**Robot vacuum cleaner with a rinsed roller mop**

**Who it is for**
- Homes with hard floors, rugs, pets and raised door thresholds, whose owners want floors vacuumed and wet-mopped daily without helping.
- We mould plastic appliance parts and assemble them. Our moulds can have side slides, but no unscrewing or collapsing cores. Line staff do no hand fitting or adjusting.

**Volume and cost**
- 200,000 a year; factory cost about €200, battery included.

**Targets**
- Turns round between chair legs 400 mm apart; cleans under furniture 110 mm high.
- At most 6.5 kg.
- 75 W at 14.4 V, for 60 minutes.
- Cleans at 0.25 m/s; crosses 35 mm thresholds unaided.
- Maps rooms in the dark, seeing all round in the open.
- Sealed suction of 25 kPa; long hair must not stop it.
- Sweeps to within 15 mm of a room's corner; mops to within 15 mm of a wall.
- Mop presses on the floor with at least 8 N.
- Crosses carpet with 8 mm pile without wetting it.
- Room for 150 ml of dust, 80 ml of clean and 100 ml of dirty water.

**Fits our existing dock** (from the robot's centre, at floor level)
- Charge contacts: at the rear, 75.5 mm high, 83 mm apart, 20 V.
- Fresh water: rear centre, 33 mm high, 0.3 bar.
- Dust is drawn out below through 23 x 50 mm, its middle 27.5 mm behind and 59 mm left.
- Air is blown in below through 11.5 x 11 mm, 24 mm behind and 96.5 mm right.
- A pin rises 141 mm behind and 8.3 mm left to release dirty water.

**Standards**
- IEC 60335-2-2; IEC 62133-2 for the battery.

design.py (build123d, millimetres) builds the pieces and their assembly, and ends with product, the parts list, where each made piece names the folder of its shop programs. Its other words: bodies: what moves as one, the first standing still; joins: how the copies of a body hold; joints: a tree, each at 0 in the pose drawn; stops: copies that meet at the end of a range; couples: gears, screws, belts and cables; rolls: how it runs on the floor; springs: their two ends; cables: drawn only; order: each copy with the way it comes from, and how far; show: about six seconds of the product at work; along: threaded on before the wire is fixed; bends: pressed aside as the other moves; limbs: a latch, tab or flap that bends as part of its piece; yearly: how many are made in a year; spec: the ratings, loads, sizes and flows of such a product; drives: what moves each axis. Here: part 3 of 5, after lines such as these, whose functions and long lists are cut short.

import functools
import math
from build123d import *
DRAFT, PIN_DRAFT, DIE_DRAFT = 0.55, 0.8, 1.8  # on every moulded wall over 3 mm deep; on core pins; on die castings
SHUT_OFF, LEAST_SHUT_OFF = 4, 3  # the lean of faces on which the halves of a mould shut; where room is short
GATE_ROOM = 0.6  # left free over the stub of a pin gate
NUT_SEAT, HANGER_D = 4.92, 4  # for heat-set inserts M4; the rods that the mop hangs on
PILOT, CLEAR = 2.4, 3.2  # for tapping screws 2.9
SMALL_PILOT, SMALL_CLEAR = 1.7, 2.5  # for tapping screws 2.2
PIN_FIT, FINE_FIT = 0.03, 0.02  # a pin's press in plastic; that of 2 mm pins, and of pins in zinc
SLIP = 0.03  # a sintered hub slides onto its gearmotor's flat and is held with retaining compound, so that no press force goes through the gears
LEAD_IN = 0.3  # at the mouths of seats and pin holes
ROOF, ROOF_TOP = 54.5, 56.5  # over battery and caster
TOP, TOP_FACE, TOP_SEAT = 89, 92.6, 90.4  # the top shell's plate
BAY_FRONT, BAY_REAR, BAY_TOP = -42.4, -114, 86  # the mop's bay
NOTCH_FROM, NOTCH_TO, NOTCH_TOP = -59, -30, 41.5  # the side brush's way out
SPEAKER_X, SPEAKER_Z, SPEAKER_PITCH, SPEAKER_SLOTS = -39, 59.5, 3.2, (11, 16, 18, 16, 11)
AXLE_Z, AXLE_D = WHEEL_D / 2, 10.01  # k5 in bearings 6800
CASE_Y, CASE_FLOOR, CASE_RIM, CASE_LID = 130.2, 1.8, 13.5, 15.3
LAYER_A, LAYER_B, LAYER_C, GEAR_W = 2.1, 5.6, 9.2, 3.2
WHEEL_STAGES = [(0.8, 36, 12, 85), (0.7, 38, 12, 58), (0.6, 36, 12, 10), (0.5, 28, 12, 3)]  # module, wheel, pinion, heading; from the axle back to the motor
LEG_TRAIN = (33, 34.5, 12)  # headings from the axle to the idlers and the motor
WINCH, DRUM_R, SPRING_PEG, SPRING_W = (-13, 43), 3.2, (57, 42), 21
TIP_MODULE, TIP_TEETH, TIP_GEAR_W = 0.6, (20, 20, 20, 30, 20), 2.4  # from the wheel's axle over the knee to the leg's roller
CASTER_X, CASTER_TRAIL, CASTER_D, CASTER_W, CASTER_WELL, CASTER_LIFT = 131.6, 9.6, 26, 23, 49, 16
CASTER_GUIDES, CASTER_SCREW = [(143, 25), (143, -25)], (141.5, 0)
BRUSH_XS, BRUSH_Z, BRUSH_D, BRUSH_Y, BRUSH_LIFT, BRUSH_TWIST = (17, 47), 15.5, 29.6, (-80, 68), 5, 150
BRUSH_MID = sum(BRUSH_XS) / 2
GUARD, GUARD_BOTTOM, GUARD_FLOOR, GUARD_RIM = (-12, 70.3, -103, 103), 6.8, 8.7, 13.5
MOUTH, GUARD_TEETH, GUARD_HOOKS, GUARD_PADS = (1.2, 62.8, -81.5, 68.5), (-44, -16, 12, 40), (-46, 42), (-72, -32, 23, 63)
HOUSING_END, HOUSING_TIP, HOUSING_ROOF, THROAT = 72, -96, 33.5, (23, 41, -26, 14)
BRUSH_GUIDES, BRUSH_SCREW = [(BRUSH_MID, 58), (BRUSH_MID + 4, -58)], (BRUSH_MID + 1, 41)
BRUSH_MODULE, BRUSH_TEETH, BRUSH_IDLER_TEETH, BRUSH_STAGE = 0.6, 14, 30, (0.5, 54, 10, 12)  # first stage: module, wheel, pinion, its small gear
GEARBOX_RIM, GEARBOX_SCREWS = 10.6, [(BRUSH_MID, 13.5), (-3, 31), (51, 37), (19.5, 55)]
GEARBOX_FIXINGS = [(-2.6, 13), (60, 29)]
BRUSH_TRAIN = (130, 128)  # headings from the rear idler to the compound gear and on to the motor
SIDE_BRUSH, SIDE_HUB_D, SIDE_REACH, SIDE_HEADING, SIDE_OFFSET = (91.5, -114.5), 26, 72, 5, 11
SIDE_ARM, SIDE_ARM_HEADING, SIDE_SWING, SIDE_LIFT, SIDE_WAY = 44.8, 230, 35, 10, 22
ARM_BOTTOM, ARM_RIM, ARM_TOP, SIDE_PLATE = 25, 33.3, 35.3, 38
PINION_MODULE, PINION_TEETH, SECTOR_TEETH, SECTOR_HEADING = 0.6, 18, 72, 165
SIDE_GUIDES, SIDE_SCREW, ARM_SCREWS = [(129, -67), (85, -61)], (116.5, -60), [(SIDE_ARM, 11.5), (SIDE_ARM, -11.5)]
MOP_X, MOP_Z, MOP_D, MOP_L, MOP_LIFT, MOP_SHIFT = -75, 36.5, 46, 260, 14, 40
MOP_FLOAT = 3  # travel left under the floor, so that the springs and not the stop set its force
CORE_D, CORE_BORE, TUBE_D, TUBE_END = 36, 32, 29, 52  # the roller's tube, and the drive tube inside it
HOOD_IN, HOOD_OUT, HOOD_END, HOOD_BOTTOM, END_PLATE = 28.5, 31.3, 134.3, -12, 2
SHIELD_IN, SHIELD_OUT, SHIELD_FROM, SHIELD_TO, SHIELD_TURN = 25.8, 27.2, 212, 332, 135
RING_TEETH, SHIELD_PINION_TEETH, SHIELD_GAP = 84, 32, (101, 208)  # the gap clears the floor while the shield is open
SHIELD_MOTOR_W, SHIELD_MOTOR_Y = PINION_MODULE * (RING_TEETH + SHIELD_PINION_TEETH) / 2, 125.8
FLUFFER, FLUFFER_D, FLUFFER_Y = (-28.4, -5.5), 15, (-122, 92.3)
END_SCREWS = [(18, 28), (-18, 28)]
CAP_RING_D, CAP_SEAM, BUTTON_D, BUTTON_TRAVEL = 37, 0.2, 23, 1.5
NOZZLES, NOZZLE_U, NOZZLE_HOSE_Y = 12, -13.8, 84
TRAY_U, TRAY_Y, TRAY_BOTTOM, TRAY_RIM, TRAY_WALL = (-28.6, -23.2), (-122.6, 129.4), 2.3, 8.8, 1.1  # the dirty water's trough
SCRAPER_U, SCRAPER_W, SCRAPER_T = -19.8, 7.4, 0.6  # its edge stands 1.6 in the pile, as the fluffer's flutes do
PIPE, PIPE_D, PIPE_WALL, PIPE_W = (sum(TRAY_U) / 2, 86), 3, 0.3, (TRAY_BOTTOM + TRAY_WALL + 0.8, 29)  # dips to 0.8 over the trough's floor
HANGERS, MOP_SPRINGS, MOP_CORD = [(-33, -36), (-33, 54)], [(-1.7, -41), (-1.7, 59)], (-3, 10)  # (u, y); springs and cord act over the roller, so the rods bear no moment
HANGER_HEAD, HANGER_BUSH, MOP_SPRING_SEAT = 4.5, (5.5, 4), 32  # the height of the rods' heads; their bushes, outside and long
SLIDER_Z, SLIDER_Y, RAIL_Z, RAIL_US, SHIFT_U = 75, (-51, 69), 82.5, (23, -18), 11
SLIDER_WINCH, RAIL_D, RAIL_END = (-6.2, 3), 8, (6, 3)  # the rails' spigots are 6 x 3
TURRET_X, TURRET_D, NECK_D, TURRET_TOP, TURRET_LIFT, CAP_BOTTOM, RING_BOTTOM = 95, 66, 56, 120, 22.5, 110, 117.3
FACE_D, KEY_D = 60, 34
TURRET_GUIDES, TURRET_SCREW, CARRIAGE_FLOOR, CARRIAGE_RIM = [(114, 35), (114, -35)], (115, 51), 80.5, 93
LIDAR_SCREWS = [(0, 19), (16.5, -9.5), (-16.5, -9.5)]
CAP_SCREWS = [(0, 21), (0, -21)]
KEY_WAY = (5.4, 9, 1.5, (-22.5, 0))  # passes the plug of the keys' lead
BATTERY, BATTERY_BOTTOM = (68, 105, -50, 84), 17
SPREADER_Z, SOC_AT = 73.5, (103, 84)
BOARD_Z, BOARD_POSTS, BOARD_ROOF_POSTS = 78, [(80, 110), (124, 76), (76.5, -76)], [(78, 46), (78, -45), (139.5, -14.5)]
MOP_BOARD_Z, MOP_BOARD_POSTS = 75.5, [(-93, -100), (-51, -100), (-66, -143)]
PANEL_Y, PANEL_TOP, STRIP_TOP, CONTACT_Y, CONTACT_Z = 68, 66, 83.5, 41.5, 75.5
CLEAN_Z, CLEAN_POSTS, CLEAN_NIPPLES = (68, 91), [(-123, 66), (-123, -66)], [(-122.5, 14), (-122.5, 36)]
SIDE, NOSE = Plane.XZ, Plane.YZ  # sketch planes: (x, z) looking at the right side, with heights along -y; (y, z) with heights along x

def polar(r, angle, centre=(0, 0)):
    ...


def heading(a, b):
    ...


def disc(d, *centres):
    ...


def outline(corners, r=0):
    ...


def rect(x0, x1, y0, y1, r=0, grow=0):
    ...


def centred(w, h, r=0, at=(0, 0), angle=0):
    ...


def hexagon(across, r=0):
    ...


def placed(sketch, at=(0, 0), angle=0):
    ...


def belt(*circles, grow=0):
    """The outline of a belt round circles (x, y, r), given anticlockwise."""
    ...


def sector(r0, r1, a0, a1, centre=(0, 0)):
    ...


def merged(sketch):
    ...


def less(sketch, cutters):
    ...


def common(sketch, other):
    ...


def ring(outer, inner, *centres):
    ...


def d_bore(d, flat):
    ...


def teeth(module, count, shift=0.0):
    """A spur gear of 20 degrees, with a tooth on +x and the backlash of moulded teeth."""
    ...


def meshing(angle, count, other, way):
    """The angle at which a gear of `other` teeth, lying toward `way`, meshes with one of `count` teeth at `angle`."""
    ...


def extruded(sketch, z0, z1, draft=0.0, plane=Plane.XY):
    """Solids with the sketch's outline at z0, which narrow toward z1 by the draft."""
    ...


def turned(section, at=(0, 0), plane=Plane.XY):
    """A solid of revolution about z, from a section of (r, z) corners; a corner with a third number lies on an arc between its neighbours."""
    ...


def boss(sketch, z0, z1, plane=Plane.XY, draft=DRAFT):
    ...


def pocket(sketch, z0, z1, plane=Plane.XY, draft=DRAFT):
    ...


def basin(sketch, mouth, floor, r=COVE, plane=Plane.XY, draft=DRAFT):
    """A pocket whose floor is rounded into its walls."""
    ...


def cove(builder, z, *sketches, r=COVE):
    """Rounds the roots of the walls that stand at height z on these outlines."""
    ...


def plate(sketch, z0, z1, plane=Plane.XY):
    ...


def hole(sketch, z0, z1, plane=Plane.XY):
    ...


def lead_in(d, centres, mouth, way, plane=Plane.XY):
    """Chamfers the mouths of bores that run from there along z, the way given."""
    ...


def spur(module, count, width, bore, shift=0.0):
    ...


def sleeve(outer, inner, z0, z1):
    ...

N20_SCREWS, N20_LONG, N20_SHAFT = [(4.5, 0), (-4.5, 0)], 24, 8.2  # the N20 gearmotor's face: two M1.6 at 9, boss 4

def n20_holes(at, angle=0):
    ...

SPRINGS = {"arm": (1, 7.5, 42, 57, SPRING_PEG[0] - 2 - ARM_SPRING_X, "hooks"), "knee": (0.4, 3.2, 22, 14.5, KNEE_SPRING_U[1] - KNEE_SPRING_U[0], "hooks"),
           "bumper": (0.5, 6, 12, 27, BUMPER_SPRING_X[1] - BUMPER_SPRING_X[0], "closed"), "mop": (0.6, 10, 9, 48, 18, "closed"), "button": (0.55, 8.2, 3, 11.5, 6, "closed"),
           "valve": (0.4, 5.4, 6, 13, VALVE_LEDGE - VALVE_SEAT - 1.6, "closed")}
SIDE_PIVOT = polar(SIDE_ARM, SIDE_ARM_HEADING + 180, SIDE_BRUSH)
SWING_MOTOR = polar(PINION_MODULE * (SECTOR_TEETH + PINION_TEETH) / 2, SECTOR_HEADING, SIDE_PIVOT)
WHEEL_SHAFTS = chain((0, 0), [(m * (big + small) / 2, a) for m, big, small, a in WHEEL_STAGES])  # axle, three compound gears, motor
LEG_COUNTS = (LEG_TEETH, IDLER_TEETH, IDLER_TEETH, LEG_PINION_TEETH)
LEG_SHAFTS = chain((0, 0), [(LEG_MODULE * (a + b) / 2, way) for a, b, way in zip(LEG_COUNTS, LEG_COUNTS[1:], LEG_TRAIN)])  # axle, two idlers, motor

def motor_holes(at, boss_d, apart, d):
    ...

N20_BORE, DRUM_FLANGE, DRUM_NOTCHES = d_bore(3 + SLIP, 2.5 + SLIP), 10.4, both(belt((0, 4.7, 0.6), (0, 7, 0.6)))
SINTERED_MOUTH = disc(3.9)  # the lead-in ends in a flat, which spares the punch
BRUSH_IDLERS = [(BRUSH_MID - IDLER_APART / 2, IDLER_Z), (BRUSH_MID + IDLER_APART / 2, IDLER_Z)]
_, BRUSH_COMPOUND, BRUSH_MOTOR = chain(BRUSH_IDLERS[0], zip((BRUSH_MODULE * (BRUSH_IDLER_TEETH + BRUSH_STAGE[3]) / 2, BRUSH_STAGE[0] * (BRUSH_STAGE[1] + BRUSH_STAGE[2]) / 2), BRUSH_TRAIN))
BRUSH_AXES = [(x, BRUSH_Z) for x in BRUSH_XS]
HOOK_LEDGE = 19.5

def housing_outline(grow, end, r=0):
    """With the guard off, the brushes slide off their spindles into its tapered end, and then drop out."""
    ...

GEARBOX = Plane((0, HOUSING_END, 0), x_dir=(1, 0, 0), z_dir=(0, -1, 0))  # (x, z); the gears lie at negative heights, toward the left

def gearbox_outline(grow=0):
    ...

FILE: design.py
def make_gearbox():
    with BuildPart() as box:
        boss(rect(GEARBOX_FIXINGS[0][0] - 2.4, MOUTH[1] + 1.8, GUARD_FLOOR + 0.1, HOUSING_ROOF, 1.5), 0, -1.8, GEARBOX, 1)
        boss(gearbox_outline(0.15), 0, -GEARBOX_RIM, GEARBOX, 0.8)
        for at, toward in zip(GEARBOX_SCREWS[1:], (BRUSH_COMPOUND, BRUSH_IDLERS[1], BRUSH_COMPOUND)):
            boss(belt((*at, 2.6), (*polar(5, heading(at, toward), at), 2.8)), 0, -GEARBOX_RIM, GEARBOX, 0.8)
        pocket(gearbox_outline(-1.3), -GEARBOX_RIM, -1.8, GEARBOX, 0.8)
        boss(disc(5, GEARBOX_SCREWS[0]), -1, -GEARBOX_RIM, GEARBOX, 0.8)
        boss(disc(12.6, *BRUSH_AXES) + disc(6.6, *BRUSH_IDLERS), 0, 3.5, GEARBOX)
        plate(disc(5.5, *BRUSH_IDLERS, BRUSH_COMPOUND), -1, -2.1, GEARBOX)
        pocket(disc(9.03, *BRUSH_AXES), -1.8, 2.2, GEARBOX)
        hole(disc(7, *BRUSH_AXES) + disc(3 - PIN_FIT, *BRUSH_IDLERS, BRUSH_COMPOUND) + disc(SMALL_CLEAR, *GEARBOX_FIXINGS) + motor_holes(BRUSH_MOTOR, 10, 16, 2.5), 4, -2.2, GEARBOX)
        hole(disc(SMALL_PILOT, *GEARBOX_SCREWS), -2, -GEARBOX_RIM, GEARBOX)
        lead_in(9, BRUSH_AXES, -1.8, 1, GEARBOX)
        lead_in(3, [*BRUSH_IDLERS, BRUSH_COMPOUND], -2.1, 1, GEARBOX)
    return box.part


def make_gearbox_lid():
    with BuildPart() as lid:
        plate(merged(gearbox_outline() + disc(5.6, *GEARBOX_SCREWS[1:])), -GEARBOX_RIM, -GEARBOX_RIM - 1.8, GEARBOX)
        boss(disc(10.6, *BRUSH_AXES), -GEARBOX_RIM - 1, -GEARBOX_RIM - 4.8, GEARBOX)
        boss(disc(6, BRUSH_IDLERS[1]), -GEARBOX_RIM, -6.9, GEARBOX)
        hole(disc(7 - FINE_FIT, *BRUSH_AXES), -GEARBOX_RIM, -GEARBOX_RIM - 3, GEARBOX)
        hole(disc(5.4, *BRUSH_AXES), -GEARBOX_RIM, -GEARBOX_RIM - 3.5, GEARBOX)
        hole(disc(3.05, BRUSH_COMPOUND) + disc(SMALL_CLEAR, *GEARBOX_SCREWS), 0, -20, GEARBOX)
        hole(disc(3.05, BRUSH_IDLERS[1]), 0, -9, GEARBOX)
        for d, centres, mouth in ((7, BRUSH_AXES, -GEARBOX_RIM), (3.05, [BRUSH_COMPOUND], -GEARBOX_RIM), (3.05, [BRUSH_IDLERS[1]], -6.9)):
            lead_in(d, centres, mouth, -1, GEARBOX)
    return lid.part


def make_brush_pinion():
    return spur(BRUSH_STAGE[0], BRUSH_STAGE[2], GEAR_W, d_bore(2.3 - PIN_FIT, 1.98), 0.4)


def make_brush_compound():
    with BuildPart() as gear:
        plate(teeth(BRUSH_STAGE[0], BRUSH_STAGE[1], -0.4), 0, GEAR_W)
        plate(teeth(BRUSH_MODULE, BRUSH_STAGE[3], 0.2), GEAR_W, 8)
        hole(disc(3.15), 0, 8)
    return gear.part


def make_idler():
    with BuildPart() as gear:
        plate(teeth(BRUSH_MODULE, BRUSH_IDLER_TEETH, -0.2), 0, 4.5)
        hole(ring(13.4, 6), 2.4, 4.5)
        hole(disc(3.15), 0, 4.5)
    return gear.part


def make_brush_gear():
    return spur(BRUSH_MODULE, BRUSH_TEETH, 4.5, disc(SPINDLE["seat_d"] - PIN_FIT), 0.2)


# the spindle steps down from the first bearing over the gear's knurled seat to the second, so that the knurl passes freely through the first
SPINDLE = dict(across=6, hex=11, collar_d=5.4, collar=3.8, journal_d=4.006, journal=4.2, seat_d=3.6, seat=12.8, tip_d=3.005, tip=15.8, knurl=(5, 9))  # the journals are m5


def make_brush_spindle():
    s = SPINDLE
    with BuildPart() as spindle:
        plate(hexagon(s["across"]), -s["collar"] - s["hex"], -s["collar"])
        collar, journal, seat, tip = (s[f"{step}_d"] / 2 for step in ("collar", "journal", "seat", "tip"))
        add(turned([(0, -s["collar"]), (collar, -s["collar"]), (collar, 0), (journal, 0), (journal, s["journal"] - 0.2), (seat, s["journal"]), (seat, s["seat"]), (tip, s["seat"]), (tip, s["tip"] - 0.3), (tip - 0.3, s["tip"]), (0, s["tip"])]))
    return spindle.part


BRUSH_L = BRUSH_Y[1] - BRUSH_Y[0]


def make_brush_core():
    with BuildPart() as core:
        plate(disc(12.6), 0, BRUSH_L - 2)
        plate(disc(17), 0, 1.6)  # keeps hair from the bearing
        hole(hexagon(SPINDLE["across"] + 0.12), 0, SPINDLE["hex"] + 2.5)
        pocket(disc(9.2), BRUSH_L - 2, SPINDLE["hex"] + 4.5)
    return core.part


def twisted(sketch, hand):
    return [Pos(0, 0, 1.6) * Solid.extrude_linear_with_rotation(f, (0, 0, 0), (0, 0, BRUSH_L - 1.6), hand * BRUSH_TWIST) for f in sketch]


def vanes(hand):
    with BuildPart() as brush:
        add(twisted(merged(disc(15.6) + [f for k in range(4) for f in placed(outline([(7, -0.9), (BRUSH_D / 2 - 0.05, -0.5), (BRUSH_D / 2 - 0.05, 0.5), (7, 0.9)]), angle=90 * k)]), hand))
        add(turned([(16, BRUSH_L - 22), (16, BRUSH_L + 1), (10, BRUSH_L + 1)]), mode=Mode.SUBTRACT)  # hair slides off this end
        hole(disc(12.6), 0, BRUSH_L - 2)
        hole(disc(9), 0, BRUSH_L)
    return brush.part


def make_front_vanes():
    return vanes(-1)


def make_rear_vanes():
    return vanes(1)


def bristle_row(hand, r):
    with BuildPart() as row:
        add(twisted(sector(7.8, r, -9, 9) if r > 12 else sector(7.8, r, -24, 24), hand))
        hole(disc(40), BRUSH_L - 14, BRUSH_L + 1)
    return row.part


def make_front_strip():
    return bristle_row(-1, 9.6)


def make_rear_bristles():
    return bristle_row(1, BRUSH_D / 2)


def guard_dish(t):
    return turned([(0, 0), (39 + t, 0), (39 + t, GUARD_BOTTOM + t - 0.1), (23 + t, GUARD_RIM + t + 0.5), (0, GUARD_RIM + t + 0.5)], SIDE_BRUSH)


def at_guard_hooks(section):
    """A solid at each of the guard's hooks, from a section (inward from the housing's wall, z), between flanks that lean."""
    rear = [extruded(outline([(MOUTH[0] - 1.8 + a, z) for a, z in section]), -y - 9, -y + 9, plane=SIDE)[0] & extruded(rect(-20, 20, y - 5.8, y + 5.8), 0, 30, LEAST_SHUT_OFF)[0] for y in GUARD_HOOKS]
    return rear + [extruded(outline([(HOUSING_TIP + a, z) for a, z in section]), x - 9, x + 9, plane=NOSE)[0] & extruded(rect(x - 4.8, x + 4.8, -110, 0), 0, 30, LEAST_SHUT_OFF)[0] for x in (BRUSH_MID - 1, BRUSH_MID + 15)]


def make_guard():
    with BuildPart() as guard:
        add(extruded(rect(*GUARD, 8), GUARD_RIM, GUARD_BOTTOM, 6)[0] - guard_dish(0))
        add(extruded(rect(*GUARD, 6.2, -1.8), GUARD_RIM, GUARD_FLOOR, 6)[0] - guard_dish(1.7), mode=Mode.SUBTRACT)
        hole(rect(BATTERY[0] - 3, 80, BATTERY[2] - 8, BATTERY[3] + 12), BATTERY_BOTTOM - BRUSH_LIFT - 0.3, 20)
        hole(housing_outline(2.1, 0), GUARD_FLOOR, 20)
        hole(rect(*MOUTH, 2), 0, GUARD_FLOOR)
        boss([f for x in BRUSH_XS for f in rect(x - 5, x + 5, MOUTH[2] - 1.8, MOUTH[2])], GUARD_FLOOR - 0.5, BRUSH_Z)  # these keep the brushes on their spindles
        boss(rect(MOUTH[0] - 1.6, MOUTH[0], MOUTH[2] + 2, MOUTH[3] - 2), GUARD_BOTTOM, 2.5)  # floor lip
        boss([f for y in GUARD_PADS for f in rect(-6.4, MOUTH[0] - 1, y - 4.5, y + 4.5, 0.6)], GUARD_BOTTOM, 3.2)  # chequered pads, cored from above
        pocket([f for y in GUARD_PADS for f in centred(3, 5.6, 0.5, (-3.3, y))], GUARD_FLOOR, 4.9)
        hole([f for y in GUARD_PADS for i in (-1, 0, 1) for j in range(-2, 3) if (i + j) % 2 == 0 for f in centred(1.4, 1.4, 0, (-3.3 + 1.5 * i, y + 1.5 * j), 45)], 3, 3.5)
        plate(rect(0, 35.5, MOUTH[2] - 6, MOUTH[2], 1), GUARD_BOTTOM, GUARD_BOTTOM - 1.2)
        plate([f for k in (-1, 0, 1) for f in centred(1.4, 32, 0.5, (32.1 + 2.8 * k, 85.4), -7.5)], GUARD_BOTTOM, GUARD_BOTTOM - 0.6)
        hole([f for k in range(-2, 3) for f in centred(2.4, 1.2, at=(-8.8, 10.5 * k - 4))], 0, GUARD_BOTTOM + 0.8)
        plate([f for y in GUARD_HOOKS for f in centred(5, 14, 1.5, (-7.5, y))] + rect(2.5, 23, 70.5, 82, 2), GUARD_BOTTOM, GUARD_BOTTOM - 1.2)
        hole(rect(GUARD[0], GUARD[1], 89.5, 90.5) + centred(9, 3.6, 1.75, (13, 75)), 0, GUARD_BOTTOM + 0.4)
        for y in GUARD_TEETH:
            plate(outline([(MOUTH[1], GUARD_BOTTOM), (MOUTH[1], GUARD_FLOOR), (57.6, 4.6), (58.4, 3.4)]), -y - 3.2, -y + 3.2, SIDE)
        # snap hooks that let go at a pull, each over a window for the steel that forms its barb
        add(at_guard_hooks([(-2.9, GUARD_BOTTOM + 1), (-1.45, GUARD_BOTTOM + 1), (-1.45, GUARD_FLOOR), (-1.3, HOOK_LEDGE - 0.13), (-0.4, HOOK_LEDGE + 0.5), (-0.4, HOOK_LEDGE + 0.8), (-1.7, HOOK_LEDGE + 2.5), (-2.7, HOOK_LEDGE + 2.5)]))
        add(at_guard_hooks([(-1.45, 5), (0.2, 5), (0.2, GUARD_FLOOR), (-1.45, GUARD_FLOOR)]), mode=Mode.SUBTRACT)
    return guard.part


# ================================================================ side brush; the arm's frame has its pivot at the origin and the brush on +x
SPIN_STEP = PINION_MODULE * (PINION_TEETH + BRUSH_IDLER_TEETH) / 2
SPIN_MOTOR, SPIN_IDLER = (SIDE_ARM - 2 * SPIN_STEP, 0), (SIDE_ARM - SPIN_STEP, 0)
SPIN_LAYER = ARM_TOP - 8.1


def arm_outline(grow=0):
    return belt((0, 0, 7.5), (SIDE_ARM, 0, 17), grow=grow)


def make_side_arm():
    with BuildPart() as arm:
        boss(arm_outline(), ARM_RIM, ARM_BOTTOM)
        basin(arm_outline(-1.6), ARM_RIM, ARM_BOTTOM + 1.8)
        boss(disc(8.4) + disc(4.8, *ARM_SCREWS), ARM_BOTTOM + 1, ARM_RIM)
        plate(disc(6, SPIN_IDLER) + disc(9.6, (SIDE_ARM, 0)), ARM_BOTTOM + 1, SPIN_LAYER - 0.1)
        plate(disc(11.5, (SIDE_ARM, 0)), ARM_BOTTOM, ARM_BOTTOM - 2.8)
        hole(disc(4.2) + disc(7.7, (SIDE_ARM, 0)) + disc(3 - PIN_FIT, SPIN_IDLER), 0, ARM_RIM)
        hole(disc(SMALL_PILOT, *ARM_SCREWS), ARM_BOTTOM + 1.5, ARM_RIM)
        lead_in(3, [SPIN_IDLER], SPIN_LAYER - 0.1, -1)
    return arm.part


def make_side_arm_lid():
    middle = SECTOR_HEADING - SIDE_ARM_HEADING
    with BuildPart() as lid:
        plate(arm_outline(), ARM_RIM, ARM_TOP)
        plate(merged(common(placed(teeth(PINION_MODULE, SECTOR_TEETH, -0.2), angle=middle), sector(3, 30, middle - SIDE_SWING - 7.5, middle + 7.5)) + disc(9)), ARM_RIM, ARM_RIM + 3)
        plate(disc(6, SPIN_IDLER) + disc(8, (SIDE_ARM, 0)), ARM_RIM, SPIN_LAYER + 4.6)
        boss(sector(8, 9.6, -50, 125, SPIN_MOTOR), ARM_TOP, NOTCH_TOP + 1)  # screens the motor
        hole(disc(4.2) + disc(SMALL_CLEAR, *ARM_SCREWS) + n20_holes(SPIN_MOTOR), 0, 40)
        hole(disc(3.05, SPIN_IDLER) + disc(5, (SIDE_ARM, 0)), 0, ARM_TOP - 1)
    return lid.part


def make_pinion():
    with BuildPart() as pinion:
        plate(teeth(PINION_MODULE, PINION_TEETH, 0.2), 0, 4.5)
        hole(N20_BORE, 0, 4.5)
        pocket(SINTERED_MOUTH, 0, LEAD_IN, draft=45)
    return pinion.part


def make_side_spindle():
    with BuildPart() as spindle:
        plate(teeth(PINION_MODULE, PINION_TEETH, 0.2), SPIN_LAYER, SPIN_LAYER + 4.5)
        plate(disc(4.8), SPIN_LAYER + 4.5, ARM_TOP - 1 - GATE_ROOM)
        boss(disc(7.55), SPIN_LAYER, 22)
        boss(hexagon(6), 22, 17.7)
        hole(disc(PILOT), 0, 40)
    return spindle.part


def make_side_carriage():
    with BuildPart() as carriage:
        plate(merged(belt((*SIDE_PIVOT, 4.8), (*SWING_MOTOR, 7.4)) + belt((*SWING_MOTOR, 7.3), (*SIDE_GUIDES[1], 4.3)) + belt((*SIDE_PIVOT, 4.7), (*SIDE_GUIDES[0], 4.3), (*SIDE_SCREW, 7.3))), SIDE_PLATE, SIDE_PLATE + 2)
        boss(disc(8.2, SIDE_PIVOT, *SIDE_GUIDES), SIDE_PLATE + 1, 44)
        boss(disc(8.2, *SIDE_GUIDES), SIDE_PLATE + 1, 33)
        plate(disc(8, SIDE_PIVOT), SIDE_PLATE, ARM_RIM + 3.2)
        hole(disc(4 - PIN_FIT, SIDE_PIVOT) + disc(4.2, *SIDE_GUIDES) + n20_holes(SWING_MOTOR, SECTOR_HEADING) + n20_holes(SIDE_SCREW), 30, 45)
    return carriage.part


SLEEVE_ROOT, SLEEVE_TIP = Vector(1, SIDE_OFFSET - 0.8, 18.5), Vector(24, SIDE_OFFSET, 5.6)


def make_side_hub():
    way = (SLEEVE_TIP - SLEEVE_ROOT).normalized()
    with BuildPart() as hub:
        add(turned([(CLEAR / 2, 17.5), (CLEAR / 2, 15.8), (3.4, 15.8), (3.4, 13.2), (10.5, 13.2), (12.3, 14, 0), (SIDE_HUB_D / 2, 16), (SIDE_HUB_D / 2, 22), (0.1, 22), (0.1, 17.5)]))
        for k in range(3):
            add(Rot(0, 0, 120 * k) * Solid.make_cone(2.6, 2.1, (SLEEVE_TIP - SLEEVE_ROOT).length, Plane(SLEEVE_ROOT, z_dir=way)))
            add(Rot(0, 0, 120 * k) * Solid.make_cylinder(1.1, 3, Plane(SLEEVE_TIP, z_dir=-way)), mode=Mode.SUBTRACT)
        hole(hexagon(6), 17.5, 22)
        hole(disc(CLEAR), 0, 22)
        hole(ring(20, 12.4), 16, 22)
    return hub.part


def make_tuft():
    """A fan of nylon bristles, in the hub's frame."""
    way, (x, y, z) = (SLEEVE_TIP - SLEEVE_ROOT).normalized(), SLEEVE_TIP + (SLEEVE_TIP - SLEEVE_ROOT).normalized() * 1.4
    with BuildPart() as tuft:
        side = Face(Wire([Edge.make_three_point_arc((x, z + 0.9), (46, 2.1), (SIDE_REACH, 0.7)), Edge.make_line((SIDE_REACH, 0.7), (SIDE_REACH, 0.1)),
                          Edge.make_three_point_arc((SIDE_REACH, 0.1), (46, 0.9), (x, z - 0.9)), Edge.make_line((x, z - 0.9), (x, z + 0.9))]))
        fan = less(outline([(x, y - 1.8), (SIDE_REACH, y - 9), (SIDE_REACH, y + 9), (x, y + 1.8)]), [f for k in range(-3, 4) for f in outline([(44, y + 1.15 * k), (75, y + 2.35 * k - 0.3), (75, y + 2.35 * k + 0.3)])])
        add(extruded([side], -30, 30, plane=SIDE)[0] & extruded(fan, 0, 20)[0])
        add(Solid.make_cylinder(1.08, 6, Plane(SLEEVE_TIP - way * 3, z_dir=way)))
    return tuft.part


# ================================================================ mop, in the frame of the raised roller
def lengthwise(sketch, y0, y1, draft=0.0):
    return extruded(sketch, -y0, -y1, draft, SIDE)


def tunnel(r, at=(0, 0), bottom=HOOD_BOTTOM):
    """A half round on legs that spread by the draft."""
    u, w = at
    foot = r + (w - bottom) * math.tan(math.radians(DRAFT))
    return [Face(Wire([Edge.make_three_point_arc((u + r, w), (u, w + r), (u - r, w)), *Wire.make_polygon([(u - r, w), (u - foot, bottom), (u + foot, bottom), (u + r, w)], close=False).edges()]))]


HOOD_TOP = SLIDER_Z - MOP_Z
HANGER_SEAT = HANGER_HEAD + MOP_LIFT + MOP_FLOAT
FLUFFER_WALL, FLUFFER_SEAL, FLUFFER_PLUG = FLUFFER_Y[1] + 5.2, (7, 3, 2.5), (11.6, 1.4, 3)  # the left bearing wall; the seal and the plug that shut the motor in: outside, bore, length
FLUFFER_MOTOR_Y = FLUFFER_WALL + FLUFFER_SEAL[2]


def tray_room(grow=0):
    return outline([(TRAY_U[0] - 0.07 - grow, 1), (-20, 1), (-20, 13 + grow), (-25 - grow, 13 + grow), (TRAY_U[0] + 0.01 - grow, TRAY_RIM + 0.2 + grow)])


def hood_cutaway(start, floor):
    """The hood's rear wall is cut away over the fluffer's motor, on faces that lean."""
    lean = (floor - FLUFFER[1]) * math.tan(math.radians(LEAST_SHUT_OFF))
    return extruded(rect(-45, lean - 22.05, start, 190), floor, 24, -LEAST_SHUT_OFF)[0]


def make_mop_hood():
    y0, y1 = FLUFFER_Y
    between = lambda a, b: extruded(rect(-60, 60, a, b), HOOD_BOTTOM, 40, DRAFT)[0]
    with BuildPart() as hood:
        add(lengthwise(tunnel(HOOD_OUT), -HOOD_END, HOOD_END))
        add(lengthwise(tunnel(FLUFFER_D / 2 + 2.3, FLUFFER), -140, 140)[0] & between(y0 - 4, FLUFFER_WALL))
        # on its back: the hangers' sleeves, the springs' seats, the hose nipple, the pipe's boss, the cord's screw, the shield motor's wall, the drive end's bosses
        boss(disc(10.1, *HANGERS), FLUFFER[1], HANGER_SEAT + 2)
        boss(disc(8.8, *HANGERS), HANGER_SEAT + 2, HOOD_TOP)
        plate(disc(11, *MOP_SPRINGS), 29, MOP_SPRING_SEAT)
        boss(disc(8.4, *MOP_SPRINGS), MOP_SPRING_SEAT, HOOD_TOP - 1)
        pocket(disc(5.6, *MOP_SPRINGS), HOOD_TOP - 1, HOOD_OUT - 0.6)
        boss(disc(4.2, (NOZZLE_U, NOZZLE_HOSE_Y)), 18, 34)
        boss(disc(6.4, PIPE), 10, 22)
        boss(disc(4.8, MOP_CORD), 28, 36.4)
        boss(rect(-8, 8, SHIELD_MOTOR_Y - 0.05, SHIELD_MOTOR_Y + 2.05), 28, SHIELD_MOTOR_W + 5)
        for u, w in END_SCREWS:
            add(lengthwise(tunnel(2.4, (u, w), 18), HOOD_END - 20, HOOD_END)[0] & extruded(rect(-60, 60, HOOD_END - 7.5, 150), 0, 40, DRAFT)[0])
        add(lengthwise(tunnel(HOOD_IN, bottom=-13), -140, 140), mode=Mode.SUBTRACT)
        add(lengthwise(merged(tunnel(FLUFFER_D / 2 + 0.6, FLUFFER, -13) + tray_room()), -140, 140)[0] & between(y0 - 1, y1 + 2.7), mode=Mode.SUBTRACT)
        pocket(rect(-45, -22, FLUFFER_WALL - 1, 140), 40, -13)
        for a, b in ((y0 - 3.9, y0 - 1), (y1 + 2.6, FLUFFER_WALL - 0.1)):  # the fluffer's two bearing walls
            add(lengthwise(tunnel(HOOD_IN + 0.6), -140, 140)[0] & extruded(rect(-32, -23.7, a, b), 18, HOOD_BOTTOM, DRAFT)[0])
        add(hood_cutaway(y1 + 1, TRAY_BOTTOM), mode=Mode.SUBTRACT)  # the tray lies on the left one
        sleeve_end = FLUFFER_MOTOR_Y + 27 + FLUFFER_PLUG[2]
        add(lengthwise(disc(12.8, FLUFFER), FLUFFER_WALL - 0.75, sleeve_end))
        add(lengthwise(disc(10.56, FLUFFER), sleeve_end, FLUFFER_MOTOR_Y, 0.5) + lengthwise(disc(FLUFFER_SEAL[0] - 0.1, FLUFFER), FLUFFER_MOTOR_Y, FLUFFER_WALL), mode=Mode.SUBTRACT)
        add(lengthwise(disc(3.2, FLUFFER), -HOOD_END, y0) + lengthwise(disc(3.6, FLUFFER), y1, FLUFFER_MOTOR_Y), mode=Mode.SUBTRACT)
        pocket(disc(7.4, *HANGERS), HOOD_BOTTOM - 1, HANGER_SEAT)
        hole(disc(HANGER_BUSH[0] - PIN_FIT, *HANGERS) + disc(2.2, (NOZZLE_U, NOZZLE_HOSE_Y)) + disc(PIPE_D + 0.1, PIPE), TRAY_RIM, 40)
        lead_in(PIPE_D, [PIPE], 22, -1)
        hole(disc(SMALL_PILOT, MOP_CORD), 29.4, 40)
        hole(rect(-6.3, 6.3, SHIELD_MOTOR_Y - 38, SHIELD_MOTOR_Y), SHIELD_MOTOR_W - 5.1, 32)
        hole(rect(-9.5, 9.5, SHIELD_MOTOR_Y + 3, 140), 20, 32)
        add(lengthwise(n20_holes((0, SHIELD_MOTOR_W)), SHIELD_MOTOR_Y - 1, SHIELD_MOTOR_Y + 3), mode=Mode.SUBTRACT)
        add(lengthwise(disc(SMALL_PILOT, *END_SCREWS), HOOD_END - 6, HOOD_END), mode=Mode.SUBTRACT)
    return hood.part


SPRAY_L, TRAY_MID = 254, sum(TRAY_Y) / 2
SCRAPER_PEGS, PEG_D = [(TRAY_U[1] + 0.1, TRAY_MID + 38 * k) for k in range(-3, 4)], 1.3
STRAINER = [(PIPE[0] + 0.3, y) for y in (PIPE[1] + 8.5 + 11.5 * k for k in range(-18, 3)) if abs(y - PIPE[1]) > 8]
STRAINER_SLOT = (1.2, 9, 0.5)


def make_spray_bar():
    half, rear = SPRAY_L / 2, [(NOZZLE_U - 2.8, 40), (NOZZLE_U - 3.3, 11)]
    back = common(ring(2 * HOOD_IN, 49), outline([*rear, (NOZZLE_U + 3.3, 11), (NOZZLE_U + 2.8, 40)]))
    arch = common(sector(23.3, 25.1, 0, 170), outline([*rear, (0, 11), (0, -1), (40, -1), (40, 40)]))
    with BuildPart() as bar:
        add(lengthwise(merged(arch + back), -140, 140)[0] & extruded(rect(-40, 40, -half, half), 0, 30, 1)[0])
        add(extruded(rect(NOZZLE_U - 1.8, NOZZLE_U + 1.8, 2 - half, half - 2), 28, 11, 1)[0] - lengthwise(disc(50.2), -140, 140)[0], mode=Mode.SUBTRACT)  # the fresh water's channel
        combs = [rect(22, 25.1, 4 * k - 0.8, 4 * k + 0.8)[0] for k in range(-31, 32)]  # they reach 1 into the pile
        boss(combs, 0, -2.8, draft=1)
        add([rib & lengthwise(disc(48.4), -140, 140)[0] for rib in extruded(combs, 0, 9, -1)])
        hole(disc(1.2, *[(NOZZLE_U, (k - (NOZZLES - 1) / 2) * 21) for k in range(NOZZLES)]), 10, 23)
    return bar.part


def make_mop_tray(staked=True):
    """The pile comes down onto the scraper, and what is wrung out runs through its slots into this trough, which is shut at both ends."""
    (u0, u1), (y0, y1), top = TRAY_U, TRAY_Y, SCRAPER_W + SCRAPER_T
    section = outline([(u0 + 0.07, TRAY_BOTTOM), (u1, TRAY_BOTTOM), (u1 + 0.3, TRAY_BOTTOM + 2.4), (u1 + 1.2, SCRAPER_W - 0.6), (u1 + 1.21, TRAY_RIM), (u0, TRAY_RIM)])
    with BuildPart() as tray:
        add(lengthwise(section, -140, 140)[0] & extruded(rect(-40, 0, y0, y1), TRAY_RIM, 0, DRAFT)[0])
        hole(rect(u0 + TRAY_WALL, 0, y0 + TRAY_WALL, y1 - TRAY_WALL), SCRAPER_W, TRAY_RIM)
        basin(rect(u0 + TRAY_WALL, u1 - TRAY_WALL, y0 + 2, y1 - 2, 0.8), SCRAPER_W, TRAY_BOTTOM + TRAY_WALL, TRAY_WALL / 2)
        plate(disc(PEG_D, *SCRAPER_PEGS), SCRAPER_W, top + (0.4 if staked else 1.15))
        if staked:  # the pegs' heads, formed hot over the scraper
            plate(disc(2.2, *SCRAPER_PEGS), top, top + 0.4)
    return tray.part


def scraper_corners():
    rear, (y0, y1), half = TRAY_U[0] + TRAY_WALL + 0.1, (y + s * (TRAY_WALL + 0.1) for y, s in zip(TRAY_Y, (1, -1))), PIPE_D / 2 + 0.2
    return [(rear, y0), (SCRAPER_U, y0), (SCRAPER_U, y1), (rear, y1), (rear, PIPE[1] + half), (PIPE[0] + half, PIPE[1] + half), (PIPE[0] + half, PIPE[1] - half), (rear, PIPE[1] - half)]


def make_scraper():
    """Its slots strain the water, and are brushed clean once the roller is out."""
    with BuildPart() as scraper:
        plate(outline(scraper_corners(), STRAINER_SLOT[2]), 0, SCRAPER_T)
        hole(disc(PEG_D + 0.2, *SCRAPER_PEGS) + [f for at in STRAINER for f in centred(*STRAINER_SLOT, at)], 0, 1)
    return scraper.part


def make_suction_pipe():
    return sleeve(PIPE_D, PIPE_D - 2 * PIPE_WALL, 0, PIPE_W[1] - PIPE_W[0])


def make_hanger_bush():
    return sleeve(HANGER_BUSH[0], HANGER_D + 0.06, 0, HANGER_BUSH[1])


def end_outline(rear=-27.5):
    return common(tunnel(HOOD_OUT), rect(rear, 40, -40, 40))


def make_drive_end():
    with BuildPart() as end:
        add(lengthwise(merged(end_outline() + disc(38) + [f for u, w in END_SCREWS for f in belt((u, w, 3), (u * 0.8, w * 0.8, 3.2))]), HOOD_END, HOOD_END + END_PLATE))
        add(lengthwise(disc(TUBE_D), HOOD_END, TUBE_END, DRAFT) + lengthwise(disc(CORE_BORE - 0.25), HOOD_END, 122, DRAFT) + lengthwise(disc(13), TUBE_END, TUBE_END - 2.5))
        add(lengthwise(disc(TUBE_D - 4), HOOD_END + END_PLATE, TUBE_END + 2.2, DRAFT), mode=Mode.SUBTRACT)
        add(lengthwise(disc(10.02), TUBE_END + 3, TUBE_END - 3, DRAFT) + lengthwise(disc(2.2, (0, 8.5), (0, -8.5)), TUBE_END - 1, TUBE_END + 3) + lengthwise(disc(SMALL_CLEAR, *END_SCREWS), 130, 140), mode=Mode.SUBTRACT)
    return end.part


def make_motor_cap():
    with BuildPart() as cap:
        boss(disc(TUBE_D - 1), 0, 8.5, draft=1.2)
        plate(disc(TUBE_D - 3.4), 0, -2.8)
        pocket(disc(TUBE_D - 7.2), -2.8, 6.7, draft=1.2)
        hole(disc(2, (6, 3)), 0, 9)  # it grips the motor's cable
    return cap.part


def make_shaft_seal():
    return sleeve(10, 4, 0, 3)


def make_coupling():
    with BuildPart() as coupling:
        plate(hexagon(10.9, 1), 0, 8.5)
        hole(d_bore(4 + SLIP, 3.5 + SLIP), 0, 9)
        lead_in(4, [(0, 0)], 0, 1)
    return coupling.part


def make_roller_tube():
    return sleeve(CORE_D, CORE_BORE, 0, MOP_L)


def make_roller_pile():
    return sleeve(MOP_D, CORE_D, 0, MOP_L)


def make_roller_web():
    with BuildPart() as web:
        boss(disc(CORE_BORE - 0.02), 0, 9, draft=PIN_DRAFT)
        basin(less(disc(CORE_BORE - 4), hexagon(15, 2)), 9, 2, 1)
        basin(hexagon(11.3, 1.2), 9, 2)
    return web.part


def make_roller_plug():
    with BuildPart() as plug:
        boss(disc(CORE_BORE - 0.02), 0, 9)
        pocket(ring(CORE_BORE - 3.6, 23), 9, 2)
        pocket(disc(19.04), 0, 7)
        hole(disc(16), 0, 9)
    return plug.part


CAP_Y, CAP_FLOOR = -HOOD_END - END_PLATE - 0.2, 4.7  # the cap's frame has z outward from the back of its flange
CAP_SEAT, EAR_R, EAR_W = 22.2, 23.7, 8  # the end plate's opening, which passes the pile, and the button's ears


def ears(grow=0):
    return common(centred(60, EAR_W + 2 * grow), disc(2 * (EAR_R + grow)))

def make_end_plate():
    """With the mop let down (a long press on the key), push the button, turn the cap a quarter so that the ears pass the notch, and the roller draws out through this plate."""
    y = -HOOD_END
    with BuildPart() as end:
        add(lengthwise(less(end_outline(-HOOD_IN - 0.2), merged(disc(2 * CAP_SEAT) + common(placed(ears(0.3), angle=90), rect(-9, 9, 0, 30)))), y, y - END_PLATE))
        add(lengthwise(less(tunnel(HOOD_IN - 0.01, bottom=HOOD_BOTTOM + 0.5), disc(2 * SHIELD_OUT + 0.4)), y, y + 3.4, DRAFT))  # this lip is welded into the hood, and the shield's hoop turns in it
        add(lengthwise(ears(0.2), y + 1, y - 0.8), mode=Mode.SUBTRACT)  # the ears latch here
        add(lengthwise([f for u in (-26.7, 26.7) for f in centred(1.6, 13, 0.5, (u, -2.5))], y - END_PLATE + 0.4, y - END_PLATE), mode=Mode.SUBTRACT)
    return end.part


def make_roller_cap():
    cut_off = lambda r: common(disc(2 * r), rect(-40, 40, HOOD_BOTTOM, 40))
    with BuildPart() as cap:
        plate(merged(cut_off(EAR_R + 1.3) + disc(CAP_RING_D)), 0, 2.1)
        plate(less(cut_off(CAP_SEAT - 0.15), disc(2 * CAP_SEAT - 3.6)), 0, -END_PLATE - 0.2)
        boss(disc(BUTTON_D + 4.4), 0, -CAP_FLOOR)
        pocket(disc(BUTTON_D + 0.6), -CAP_FLOOR, 2.1)
        pocket(centred(60, EAR_W + 0.5), -CAP_FLOOR, -0.9)
    return cap.part


def make_cap_stub():
    with BuildPart() as stub:
        plate(disc(BUTTON_D + 6), -CAP_FLOOR, -CAP_FLOOR - 1.5)
        boss(disc(12.6), -CAP_FLOOR - 1, -8.5, draft=1.2)
        boss(disc(10.06), -8.5, -14)
        plate(disc(6.8), -CAP_FLOOR, -CAP_FLOOR + 1.5)
        pocket(disc(4.6), -14, -CAP_FLOOR - 0.5)
    return stub.part


def make_cap_ring():
    """Half of it: the two meet in a seam."""
    with BuildPart() as half:
        plate(common(ring(CAP_RING_D, BUTTON_D + 0.4), rect(-20, 20, CAP_SEAM / 2, 20)), 0, 0.8)
    return half.part


def make_button():
    back = BUTTON_TRAVEL - CAP_FLOOR
    with BuildPart() as button:
        boss(disc(BUTTON_D), back, 3.7)
        plate(ears(), back, back + 1.8)
        pocket(disc(BUTTON_D - 3), back, SPRINGS["button"][4] - CAP_FLOOR)
        fillet(button.edges().sort_by(Axis.Z)[-1], 0.6)
    return button.part


def make_shield():
    with BuildPart() as shield:
        add(lengthwise(sector(SHIELD_IN, SHIELD_OUT, SHIELD_FROM, SHIELD_TO), -MOP_L / 2 - 0.3, MOP_L / 2 + 0.3))
    return shield.part


def make_shield_gear():
    y = MOP_L / 2 + 0.3
    with BuildPart() as gear:
        add(lengthwise(less(teeth(PINION_MODULE, RING_TEETH), sector(20.6, 30, *SHIELD_GAP)), y + 1.3, HOOD_END - 0.2))
        add(lengthwise(merged(disc(40) + sector(18, SHIELD_OUT, SHIELD_FROM, SHIELD_TO)), y, y + 1.3) + lengthwise(sector(23.6, SHIELD_IN, SHIELD_FROM + 2, SHIELD_TO - 2), y, y - 2.5))
        add(lengthwise(disc(CORE_BORE), 120, 140), mode=Mode.SUBTRACT)
    return gear.part


def make_shield_hoop():
    y = -MOP_L / 2 - 0.3
    with BuildPart() as hoop:
        add(lengthwise(sector(24.2, SHIELD_OUT, SHIELD_GAP[0] + 72, SHIELD_GAP[0] + 356), y, y - 3, 1) + lengthwise(sector(24.2, SHIELD_IN, SHIELD_FROM + 2, SHIELD_TO - 2), y, y + 2.5, DRAFT))
    return hoop.part


def make_shield_pinion():
    with BuildPart() as pinion:
        plate(teeth(PINION_MODULE, SHIELD_PINION_TEETH), 2.5, 4.6)
        plate(disc(6), 0, 2.5)
        hole(N20_BORE, 0, 5)
        lead_in(3, [(0, 0)], 0, 1)
    return pinion.part


FLUFFER_L, FLUFFER_SEAT = FLUFFER_Y[1] - FLUFFER_Y[0], 13
RAIL_L = SLIDER_Y[1] - SLIDER_Y[0] + MOP_SHIFT + 6
FLUTES = [polar(r, 45 * k + a) for k in range(8) for r, a in ((4.7, -13), (FLUFFER_D / 2, -4.5), (FLUFFER_D / 2, 4.5), (4.7, 13))]


def make_fluffer():
    with BuildPart() as fluffer:
        plate(less(outline(FLUTES), disc(4.9)), 0, FLUFFER_L)
    return fluffer.part


def make_rail():
    (d, long), r = RAIL_END, RAIL_D / 2
    end = [(0, 0), (d / 2 - 0.3, 0), (d / 2, 0.3), (d / 2, long), (r, long)]
    with BuildPart() as rail:
        add(turned(end + [(x, RAIL_L - z) for x, z in end[::-1]]))
    return rail.part


def make_fluffer_core():
    with BuildPart() as core:
        plate(disc(5), 0, FLUFFER_L)
        for end, way in ((0, 1), (FLUFFER_L, -1)):  # reamed seats for the motor's shaft and the pin
            hole(disc(3 - FINE_FIT), end, end + way * FLUFFER_SEAT)
    return core.part


DRIVER_WAY = disc(4.2, (SLIDER_WINCH[0] + N20_SCREWS[0][0], RAIL_Z - MOP_Z))  # through the spring's cup to the winch's screw


def make_slider():
    (y0, y1), z, axis = SLIDER_Y, HOOD_TOP, RAIL_Z - MOP_Z
    ends = lambda u, half: rect(u - half, u + half, y0, y0 + 7) + rect(u - half, u + half, y1 - 7, y1)
    cradle = [f for u, r in [(0, 2.2), *((u, 0.9) for u, _ in N20_SCREWS)] for f in belt((SLIDER_WINCH[0] + u, axis, r), (SLIDER_WINCH[0] + u, axis + 5, r))]  # the cord pulls the winch into these slots
    with BuildPart() as slider:
        plate(rect(-37.7, 29.4, y0, y1), z, z + 2.2)
        boss([f for u in RAIL_US for f in ends(u, 6)] + ends(SHIFT_U, 4.4)[1:], z + 2, axis + 5.9)
        boss(rect(SLIDER_WINCH[0] - 7, SLIDER_WINCH[0] + 7, SLIDER_WINCH[1] - 0.05, SLIDER_WINCH[1] + 2.05), z + 2, axis + 2.5)
        boss(disc(8.6, *HANGERS), z + 2, z + 13)
        boss(disc(14.2, *MOP_SPRINGS), z + 2, z + 13.2)
        pocket(disc(10.9, *MOP_SPRINGS), z, MOP_SPRING_SEAT + SPRINGS["mop"][4])
        hole(disc(HANGER_D - PIN_FIT, *HANGERS) + centred(7, 9, 2, MOP_CORD), z, z + 13)
        add(lengthwise(disc(RAIL_D + 0.2, *[(u, axis) for u in RAIL_US]), y0 - 1, y1 + 1) + lengthwise(disc(4.4, (SHIFT_U, axis)), y1 - 8, y1) + lengthwise(disc(NUT_SEAT, (SHIFT_U, axis)), y1 - 6, y1)
            + lengthwise(cradle, SLIDER_WINCH[1] - 1, SLIDER_WINCH[1] + 3), mode=Mode.SUBTRACT)
        add(lengthwise(DRIVER_WAY, MOP_SPRINGS[1][1] - 8, y1), mode=Mode.SUBTRACT)
    return slider.part


def make_rail_bracket():
    with BuildPart() as bracket:
        plate(merged(rect(BAY_REAR - 1.8, BAY_FRONT + 1.8, SLIDER_Z, TOP) + rect(BAY_REAR + 0.6, BAY_FRONT - 0.6, SLIDER_Z - 2.5, TOP - 1)), 0, 3)
        hole(disc(RAIL_END[0] - PIN_FIT, *[(MOP_X + u, RAIL_Z) for u in RAIL_US]) + n20_holes((MOP_X + SHIFT_U, RAIL_Z)), 0, 3)
        hole(centred(13, 3.8, 1.8, (MOP_X + SHIFT_U, RAIL_Z)), 1.6, 3)
        hole(centred(13, 8, 3, (MOP_X - 4.5, RAIL_Z + 0.5)), 0, 3)  # cable way
    return bracket.part


# ================================================================ turret
def make_turret_carriage():
    at, z = (TURRET_X, 0), CARRIAGE_FLOOR
    with BuildPart() as carriage:
        boss(belt((104, 24, 6), (*TURRET_GUIDES[0], 4.6), (*TURRET_SCREW, 4.8)) + belt((106, -24, 6), (*TURRET_GUIDES[1], 4.6)), z, z + 2, draft=1.2)
        boss(disc(TURRET_D + 0.2, at), z, CARRIAGE_RIM, draft=1.2)
        basin(disc(TURRET_D - 4, at), CARRIAGE_RIM, z + 2, draft=0.8)
        boss(disc(8.2, *TURRET_GUIDES), z + 1, TOP, draft=1.2)
        boss(disc(8.2, *TURRET_GUIDES), z + 1, 49.5 + TURRET_LIFT, draft=1.2)
        boss(disc(9, TURRET_SCREW), z + 1, TOP - 1, draft=1.2)
        hole(disc(4.2, *TURRET_GUIDES) + disc(4.4, TURRET_SCREW) + placed(disc(2.2, *LIDAR_SCREWS) + centred(6, 10, 2, (-25, 0)), at), 0, TOP)
        hole(disc(NUT_SEAT, TURRET_SCREW), TOP - 7, TOP)
        hole(placed(disc(4.4, *LIDAR_SCREWS), at), z, z + 0.5)
    return carriage.part


def make_turret_neck():
    with BuildPart() as neck:
        plate(disc(TURRET_D - 0.3), CARRIAGE_RIM, CARRIAGE_RIM + 1.6)
        plate(disc(TURRET_D - 4.1), CARRIAGE_RIM, CARRIAGE_RIM - 1.2)
        boss(disc(NECK_D + 0.3), CARRIAGE_RIM + 1, CAP_BOTTOM)
        cove(neck, CARRIAGE_RIM + 1.6, disc(NECK_D + 0.3))
        basin(disc(NECK_D - 3.2), CARRIAGE_RIM - 1.2, CAP_BOTTOM - 1.8)
        boss(disc(4.6, *CAP_SCREWS), CAP_BOTTOM + 0.5, CAP_BOTTOM - 6)
        hole(disc(SMALL_PILOT, *CAP_SCREWS), CAP_BOTTOM - 5, CAP_BOTTOM + 0.5)
        hole(centred(*KEY_WAY), CAP_BOTTOM - 3, CAP_BOTTOM)  # the cap's cable
    return neck.part


def make_turret_cap():
    with BuildPart() as cap:
        boss(disc(TURRET_D), RING_BOTTOM, CAP_BOTTOM)
        basin(disc(TURRET_D - 3.6), RING_BOTTOM, CAP_BOTTOM + 1.6, draft=1)
        hole(disc(SMALL_CLEAR, *CAP_SCREWS) + centred(*KEY_WAY), 0, 130)
        hole(disc(4.8, *CAP_SCREWS), CAP_BOTTOM, CAP_BOTTOM + 0.65)  # the neck's bosses locate it
    return cap.part


KEYS, KEY_TOP, ROCKER = [(0, 8), (0, -8)], 114.6, 11.5  # the two keys' switches and half of their rocker


LIGHT_GATE = (-FACE_D / 2 - 0.35, 0)


def make_light_ring():
    with BuildPart() as light:
        add(turned([(0, TURRET_TOP - 1.6), (FACE_D / 2 - 0.4, TURRET_TOP - 1.6), (FACE_D / 2 - 0.4, RING_BOTTOM - 1.5), (TURRET_D / 2 - 1.85, RING_BOTTOM - 1.5), (TURRET_D / 2 - 1.85, RING_BOTTOM), (TURRET_D / 2, RING_BOTTOM),
                    (TURRET_D / 2, TURRET_TOP - 0.9), (TURRET_D / 2 - 0.9, TURRET_TOP), (FACE_D / 2 + 0.1, TURRET_TOP), (FACE_D / 2 + 0.1, TURRET_TOP - 0.5), (0, TURRET_TOP - 0.5)]))
        cove(light, TURRET_TOP - 1.6, disc(FACE_D - 0.8))
        hole(less(disc(KEY_D + 2), rect(-ROCKER, ROCKER, -ROCKER, ROCKER, 1) + rect(-KEY_D, KEY_D, -1.2, 1.2)), 0, TURRET_TOP)  # the key rocks on two torsion bars
        hole(less(disc(KEY_D + 2), rect(-ROCKER, ROCKER, -ROCKER, ROCKER, 1)), TURRET_TOP - 0.7, TURRET_TOP)
        boss(disc(2.4, *KEYS), TURRET_TOP - 1.5, KEY_TOP + 0.3)
        plate(disc(1.4, LIGHT_GATE), RING_BOTTOM - 1.5, KEY_TOP + 0.3)  # the pip through which it is fed
    return light.part


def make_turret_face():
    return sleeve(FACE_D, KEY_D + 0.5, 0, 0.5)


def make_key_face():
    return sleeve(KEY_D, 0, 0, 0.5)


# ================================================================ boards
MAIN_BOARD = [(72.5, -38), (72.5, -129), (88, -129), (130, -84), (132, -63), (147, -52), (157, -22), (157, 22), (147, 52), (132, 63), (130, 84), (88, 129), (72.5, 129), (72.5, 38), (103, 38), (107, 59), (123, 59),
              (123, 28), (133, 16), (133, 9), (148, 9), (148, -9), (133, -9), (133, -16), (123, -28), (123, -43), (105, -43), (100, -38)]

MOP_BOARD = [(-105, -96), (-105, -130), (-80, -147), (-49, -147), (-45, -143), (-31, -143), (-31, -101.5), (-43, -101.5), (-47, -96)]
# sockets: family, poles, the middle of the mouth, the way that it faces (or that the lead of an upright one is laid); on a board, only sockets with the same pin-out take the same plug
MAIN_SOCKETS = {"left module": ("GH", 13, (73.5, 92), 180), "brushes": ("PH", 7, (73.5, 64), 180), "left cliff": ("GH", 4, (73.5, 121), 180), "link": ("PH", 5, (73.5, -60.5), 180),
                "fan": ("PH", 6, (73.5, -88), 180), "right module": ("GH", 13, (73.5, -109.5), 180), "edge": ("GH", 8, (94, -121), -43), "side brush": ("GH", 10, (105.5, -108.5), -43),
                "battery": ("Micro-Fit", 3, (119.5, -93.5), -43), "front right": ("GH", 11, (151, -36.5), -18), "front left": ("GH", 7, (151, 36.5), 18), "camera": ("FFC", 12, (156, 0), 0),
                "caster": ("GH", 5, (140.5, 22), -90), "turret motor": ("GH", 5, (100, 106), 43), "turret": ("GH", 9, (91.5, -45), 90)}
MOP_SOCKETS = {"mop link": ("PH", 5, (-32, -114), 0), "speaker": ("GH upright", 2, (-59, -133), -90), "contacts": ("GH upright", 6, (-74, -133), 180), "hood": ("GH", 11, (-104, -107.5), 180),
               "pumps": ("GH", 4, (-104, -123.5), 180), "winch": ("GH upright", 5, (-79.5, -101), 90), "shift": ("GH upright", 5, (-65.5, -101), 90), "tanks": ("GH upright", 7, (-89, -131), 180)}
KEY_SOCKET = ("GH", 5, (-15, 0), 180)


def make_main_board():
    with BuildPart() as board:
        plate(outline(MAIN_BOARD, 1), 0, 1.6)
        hole(disc(CLEAR, *BOARD_POSTS, *BOARD_ROOF_POSTS), 0, 1.6)
    return board.part


def make_heat_spreader():
    posts, top = BOARD_POSTS + BOARD_ROOF_POSTS, BOARD_Z - 1.5
    with BuildPart() as spreader:
        boss(outline(MAIN_BOARD, 1), top, SPREADER_Z, draft=DIE_DRAFT)
        boss(disc(7, *posts), top, BOARD_Z, draft=DIE_DRAFT)
        fins = [(y, 88 if y > 100 else 75, min(128, 206 - 0.93 * y) - (14 if abs(y - 76) < 8 else 3)) for y in range(63, 118, 6)]
        boss([f for y, x0, x1 in fins for f in rect(x0, x1, y - 1.4, y + 1.4, 1)], SPREADER_Z, ROOF_TOP + 2, draft=DIE_DRAFT)
        pocket(disc(CLEAR + 0.3, *posts) + disc(19.2, SWING_MOTOR, SIDE_SCREW), SPREADER_Z, BOARD_Z, draft=DIE_DRAFT)
    return spreader.part


def make_thermal_pad():
    with BuildPart() as pad:
        plate(centred(20, 20, 1), 0, 1.5)
    return pad.part


def make_mop_board():
    with BuildPart() as board:
        plate(outline(MOP_BOARD, 2), 0, 1.6)
        hole(disc(SMALL_CLEAR, *MOP_BOARD_POSTS), 0, 1.6)
    return board.part


def make_key_board():
    with BuildPart() as board:
        plate(disc(57), 0, 1)
        hole(disc(SMALL_CLEAR, *CAP_SCREWS) + centred(*KEY_WAY), 0, 1)
    return board.part


# ================================================================ assembly
SIDES = (-1, 1)  # right, left: of a pair, the right one has the lower number


def up(at, z=0, angle=0):
    return Location((*at, z), (0, 0, angle))


def down(at, z, angle=0):
    return up(at, z, angle) * Rot(180, 0, 0)


def across(at, y, way, angle=0):
    """The piece's z points along y, the way given; at is (x, z), and the angle is anticlockwise as seen from the right."""
    x, z = polar(1, angle)
    return Plane((at[0], y, at[1]), x_dir=(x, 0, z), z_dir=(0, way, 0)).location


def module(side, at=(0, 0), w=0, angle=0, way=1):
    return across((at[0], AXLE_Z + at[1]), side * (CASE_Y + w), side * way, angle)


def mop(at=(0, 0), y=0, way=-1, angle=0):
    return across((MOP_X + at[0], MOP_Z + at[1]), y, way, angle)


def n20_screws(face, wall):
    """The places of the two screws that hold an N20 gearmotor through a wall."""
    return [face * Pos(x, y, wall) for x, y in N20_SCREWS]


def can_screws(face, apart, wall):
    return [face * Pos(0, y, wall) for y in (apart / 2, -apart / 2)]


def train(angle, meshes):
    """The angles of the shafts of a gear train; each mesh is (teeth on this shaft, teeth on the next, heading)."""
    angles = [angle]
    for mesh in meshes:
        angles.append(meshing(angles[-1], *mesh))
    return angles


def in_arm(at):
    return polar(at[0], SIDE_ARM_HEADING, polar(at[1], SIDE_ARM_HEADING + 90, SIDE_PIVOT))


WHEEL_ANGLES = train(0, [stage[1:] for stage in WHEEL_STAGES])
LEG_ANGLES = train(0, zip(LEG_COUNTS, LEG_COUNTS[1:], LEG_TRAIN))
TIP_ANGLES = train(0, [(a, b, 0) for a, b in zip(TIP_TEETH, TIP_TEETH[1:])])
BRUSH_ANGLES = train(0, [(BRUSH_TEETH, BRUSH_IDLER_TEETH, heading(BRUSH_AXES[0], BRUSH_IDLERS[0])), (BRUSH_IDLER_TEETH, BRUSH_IDLER_TEETH, 0), (BRUSH_IDLER_TEETH, BRUSH_TEETH, heading(BRUSH_IDLERS[1], BRUSH_AXES[1]))])
_, COMPOUND_ANGLE, BRUSH_MOTOR_ANGLE = train(BRUSH_ANGLES[1], [(BRUSH_IDLER_TEETH, BRUSH_STAGE[3], BRUSH_TRAIN[0]), (*BRUSH_STAGE[1:3], BRUSH_TRAIN[1])])
SPIN_ANGLES = train(SIDE_HEADING, [(PINION_TEETH, BRUSH_IDLER_TEETH, SIDE_ARM_HEADING + 180), (BRUSH_IDLER_TEETH, PINION_TEETH, SIDE_ARM_HEADING + 180)])
SWING_ANGLE = meshing(SECTOR_HEADING, SECTOR_TEETH, PINION_TEETH, SECTOR_HEADING)
SHIELD_ANGLE = meshing(0, RING_TEETH, SHIELD_PINION_TEETH, 90)
BRUSHES = list(zip(BRUSH_AXES, BRUSH_ANGLES[::3]))  # rear, front
SCREW_LENGTHS = {"caster": 26, "lift": 20, "shift": 52, "turret": 34}  # of the M4 lead screws
DRUM_OFF = 3.6
CASTER_AT, CASTER_AXLE, TURRET_AT = (CASTER_X, 0), (CASTER_X - CASTER_TRAIL, CASTER_D / 2), (TURRET_X, 0)
RAIL_W, LIDAR_Z, KEY_BOARD_Z, MOP_MOTOR_Y = RAIL_Z - MOP_Z, CARRIAGE_FLOOR + 2, CAP_BOTTOM + 1.6, TUBE_END + 2.2
SPEAKER_HEADING = -math.degrees(math.acos(SPEAKER_X / 171))
LEVEL_SENSORS = [Pos(-140, -60, CLEAN_Z[0]) * Rot(90 - DRAFT, 0, 0) * Pos(0, 16), down((-134, -18), CLEAN_Z[0], 90)]  # on the clean tank: one for its own water, one for the dirty tank under it
DOCK_RECEIVER = Pos(-166.5, 0, CLEAN_Z[0]) * Rot(0, DRAFT, 0) * Plane((0, 0, CONTACT_Z - CLEAN_Z[0]), x_dir=(0, 1, 0), z_dir=(-1, 0, 0)).location  # behind the contact strip

# the faces of the motors
WHEEL_MOTORS, LEG_MOTORS, ARM_WINCHES = ([module(s, at) for s in SIDES] for at in (WHEEL_SHAFTS[4], LEG_SHAFTS[3], WINCH))
MOP_WINCH, SHIFT_MOTOR, SHIELD_MOTOR = mop((SLIDER_WINCH[0], RAIL_W), SLIDER_WINCH[1], 1), mop((SHIFT_U, RAIL_W), SLIDER_Y[1] + 3), mop((0, SHIELD_MOTOR_W), SHIELD_MOTOR_Y, 1)
CASTER_MOTOR, TURRET_MOTOR, LIFT_MOTORS = down(CASTER_SCREW, ROOF_TOP, 90), up(TURRET_SCREW, ROOF, 90), [down(BRUSH_SCREW, 58), down(SIDE_SCREW, SIDE_PLATE + 2)]
SWING_FACE, SPIN_FACE = down(SWING_MOTOR, SIDE_PLATE + 2, SECTOR_HEADING), down(in_arm(SPIN_MOTOR), ARM_TOP, SIDE_ARM_HEADING)
BRUSH_FACE, ROLLER_FACE, FLUFFER_FACE = across(BRUSH_MOTOR, HOUSING_END, 1), mop(y=MOP_MOTOR_Y), mop(FLUFFER, FLUFFER_MOTOR_Y)
N20_WALLS = [*((face, 2) for face in (*ARM_WINCHES, MOP_WINCH, SHIELD_MOTOR, CASTER_MOTOR, TURRET_MOTOR, *LIFT_MOTORS, SWING_FACE, SPIN_FACE)), (SHIFT_MOTOR, 1.6)]
WORLD, MOP, ARM, CAP = Location(), up((MOP_X, 0), MOP_Z), up(SIDE_PIVOT, 0, SIDE_ARM_HEADING), mop(y=CAP_Y)
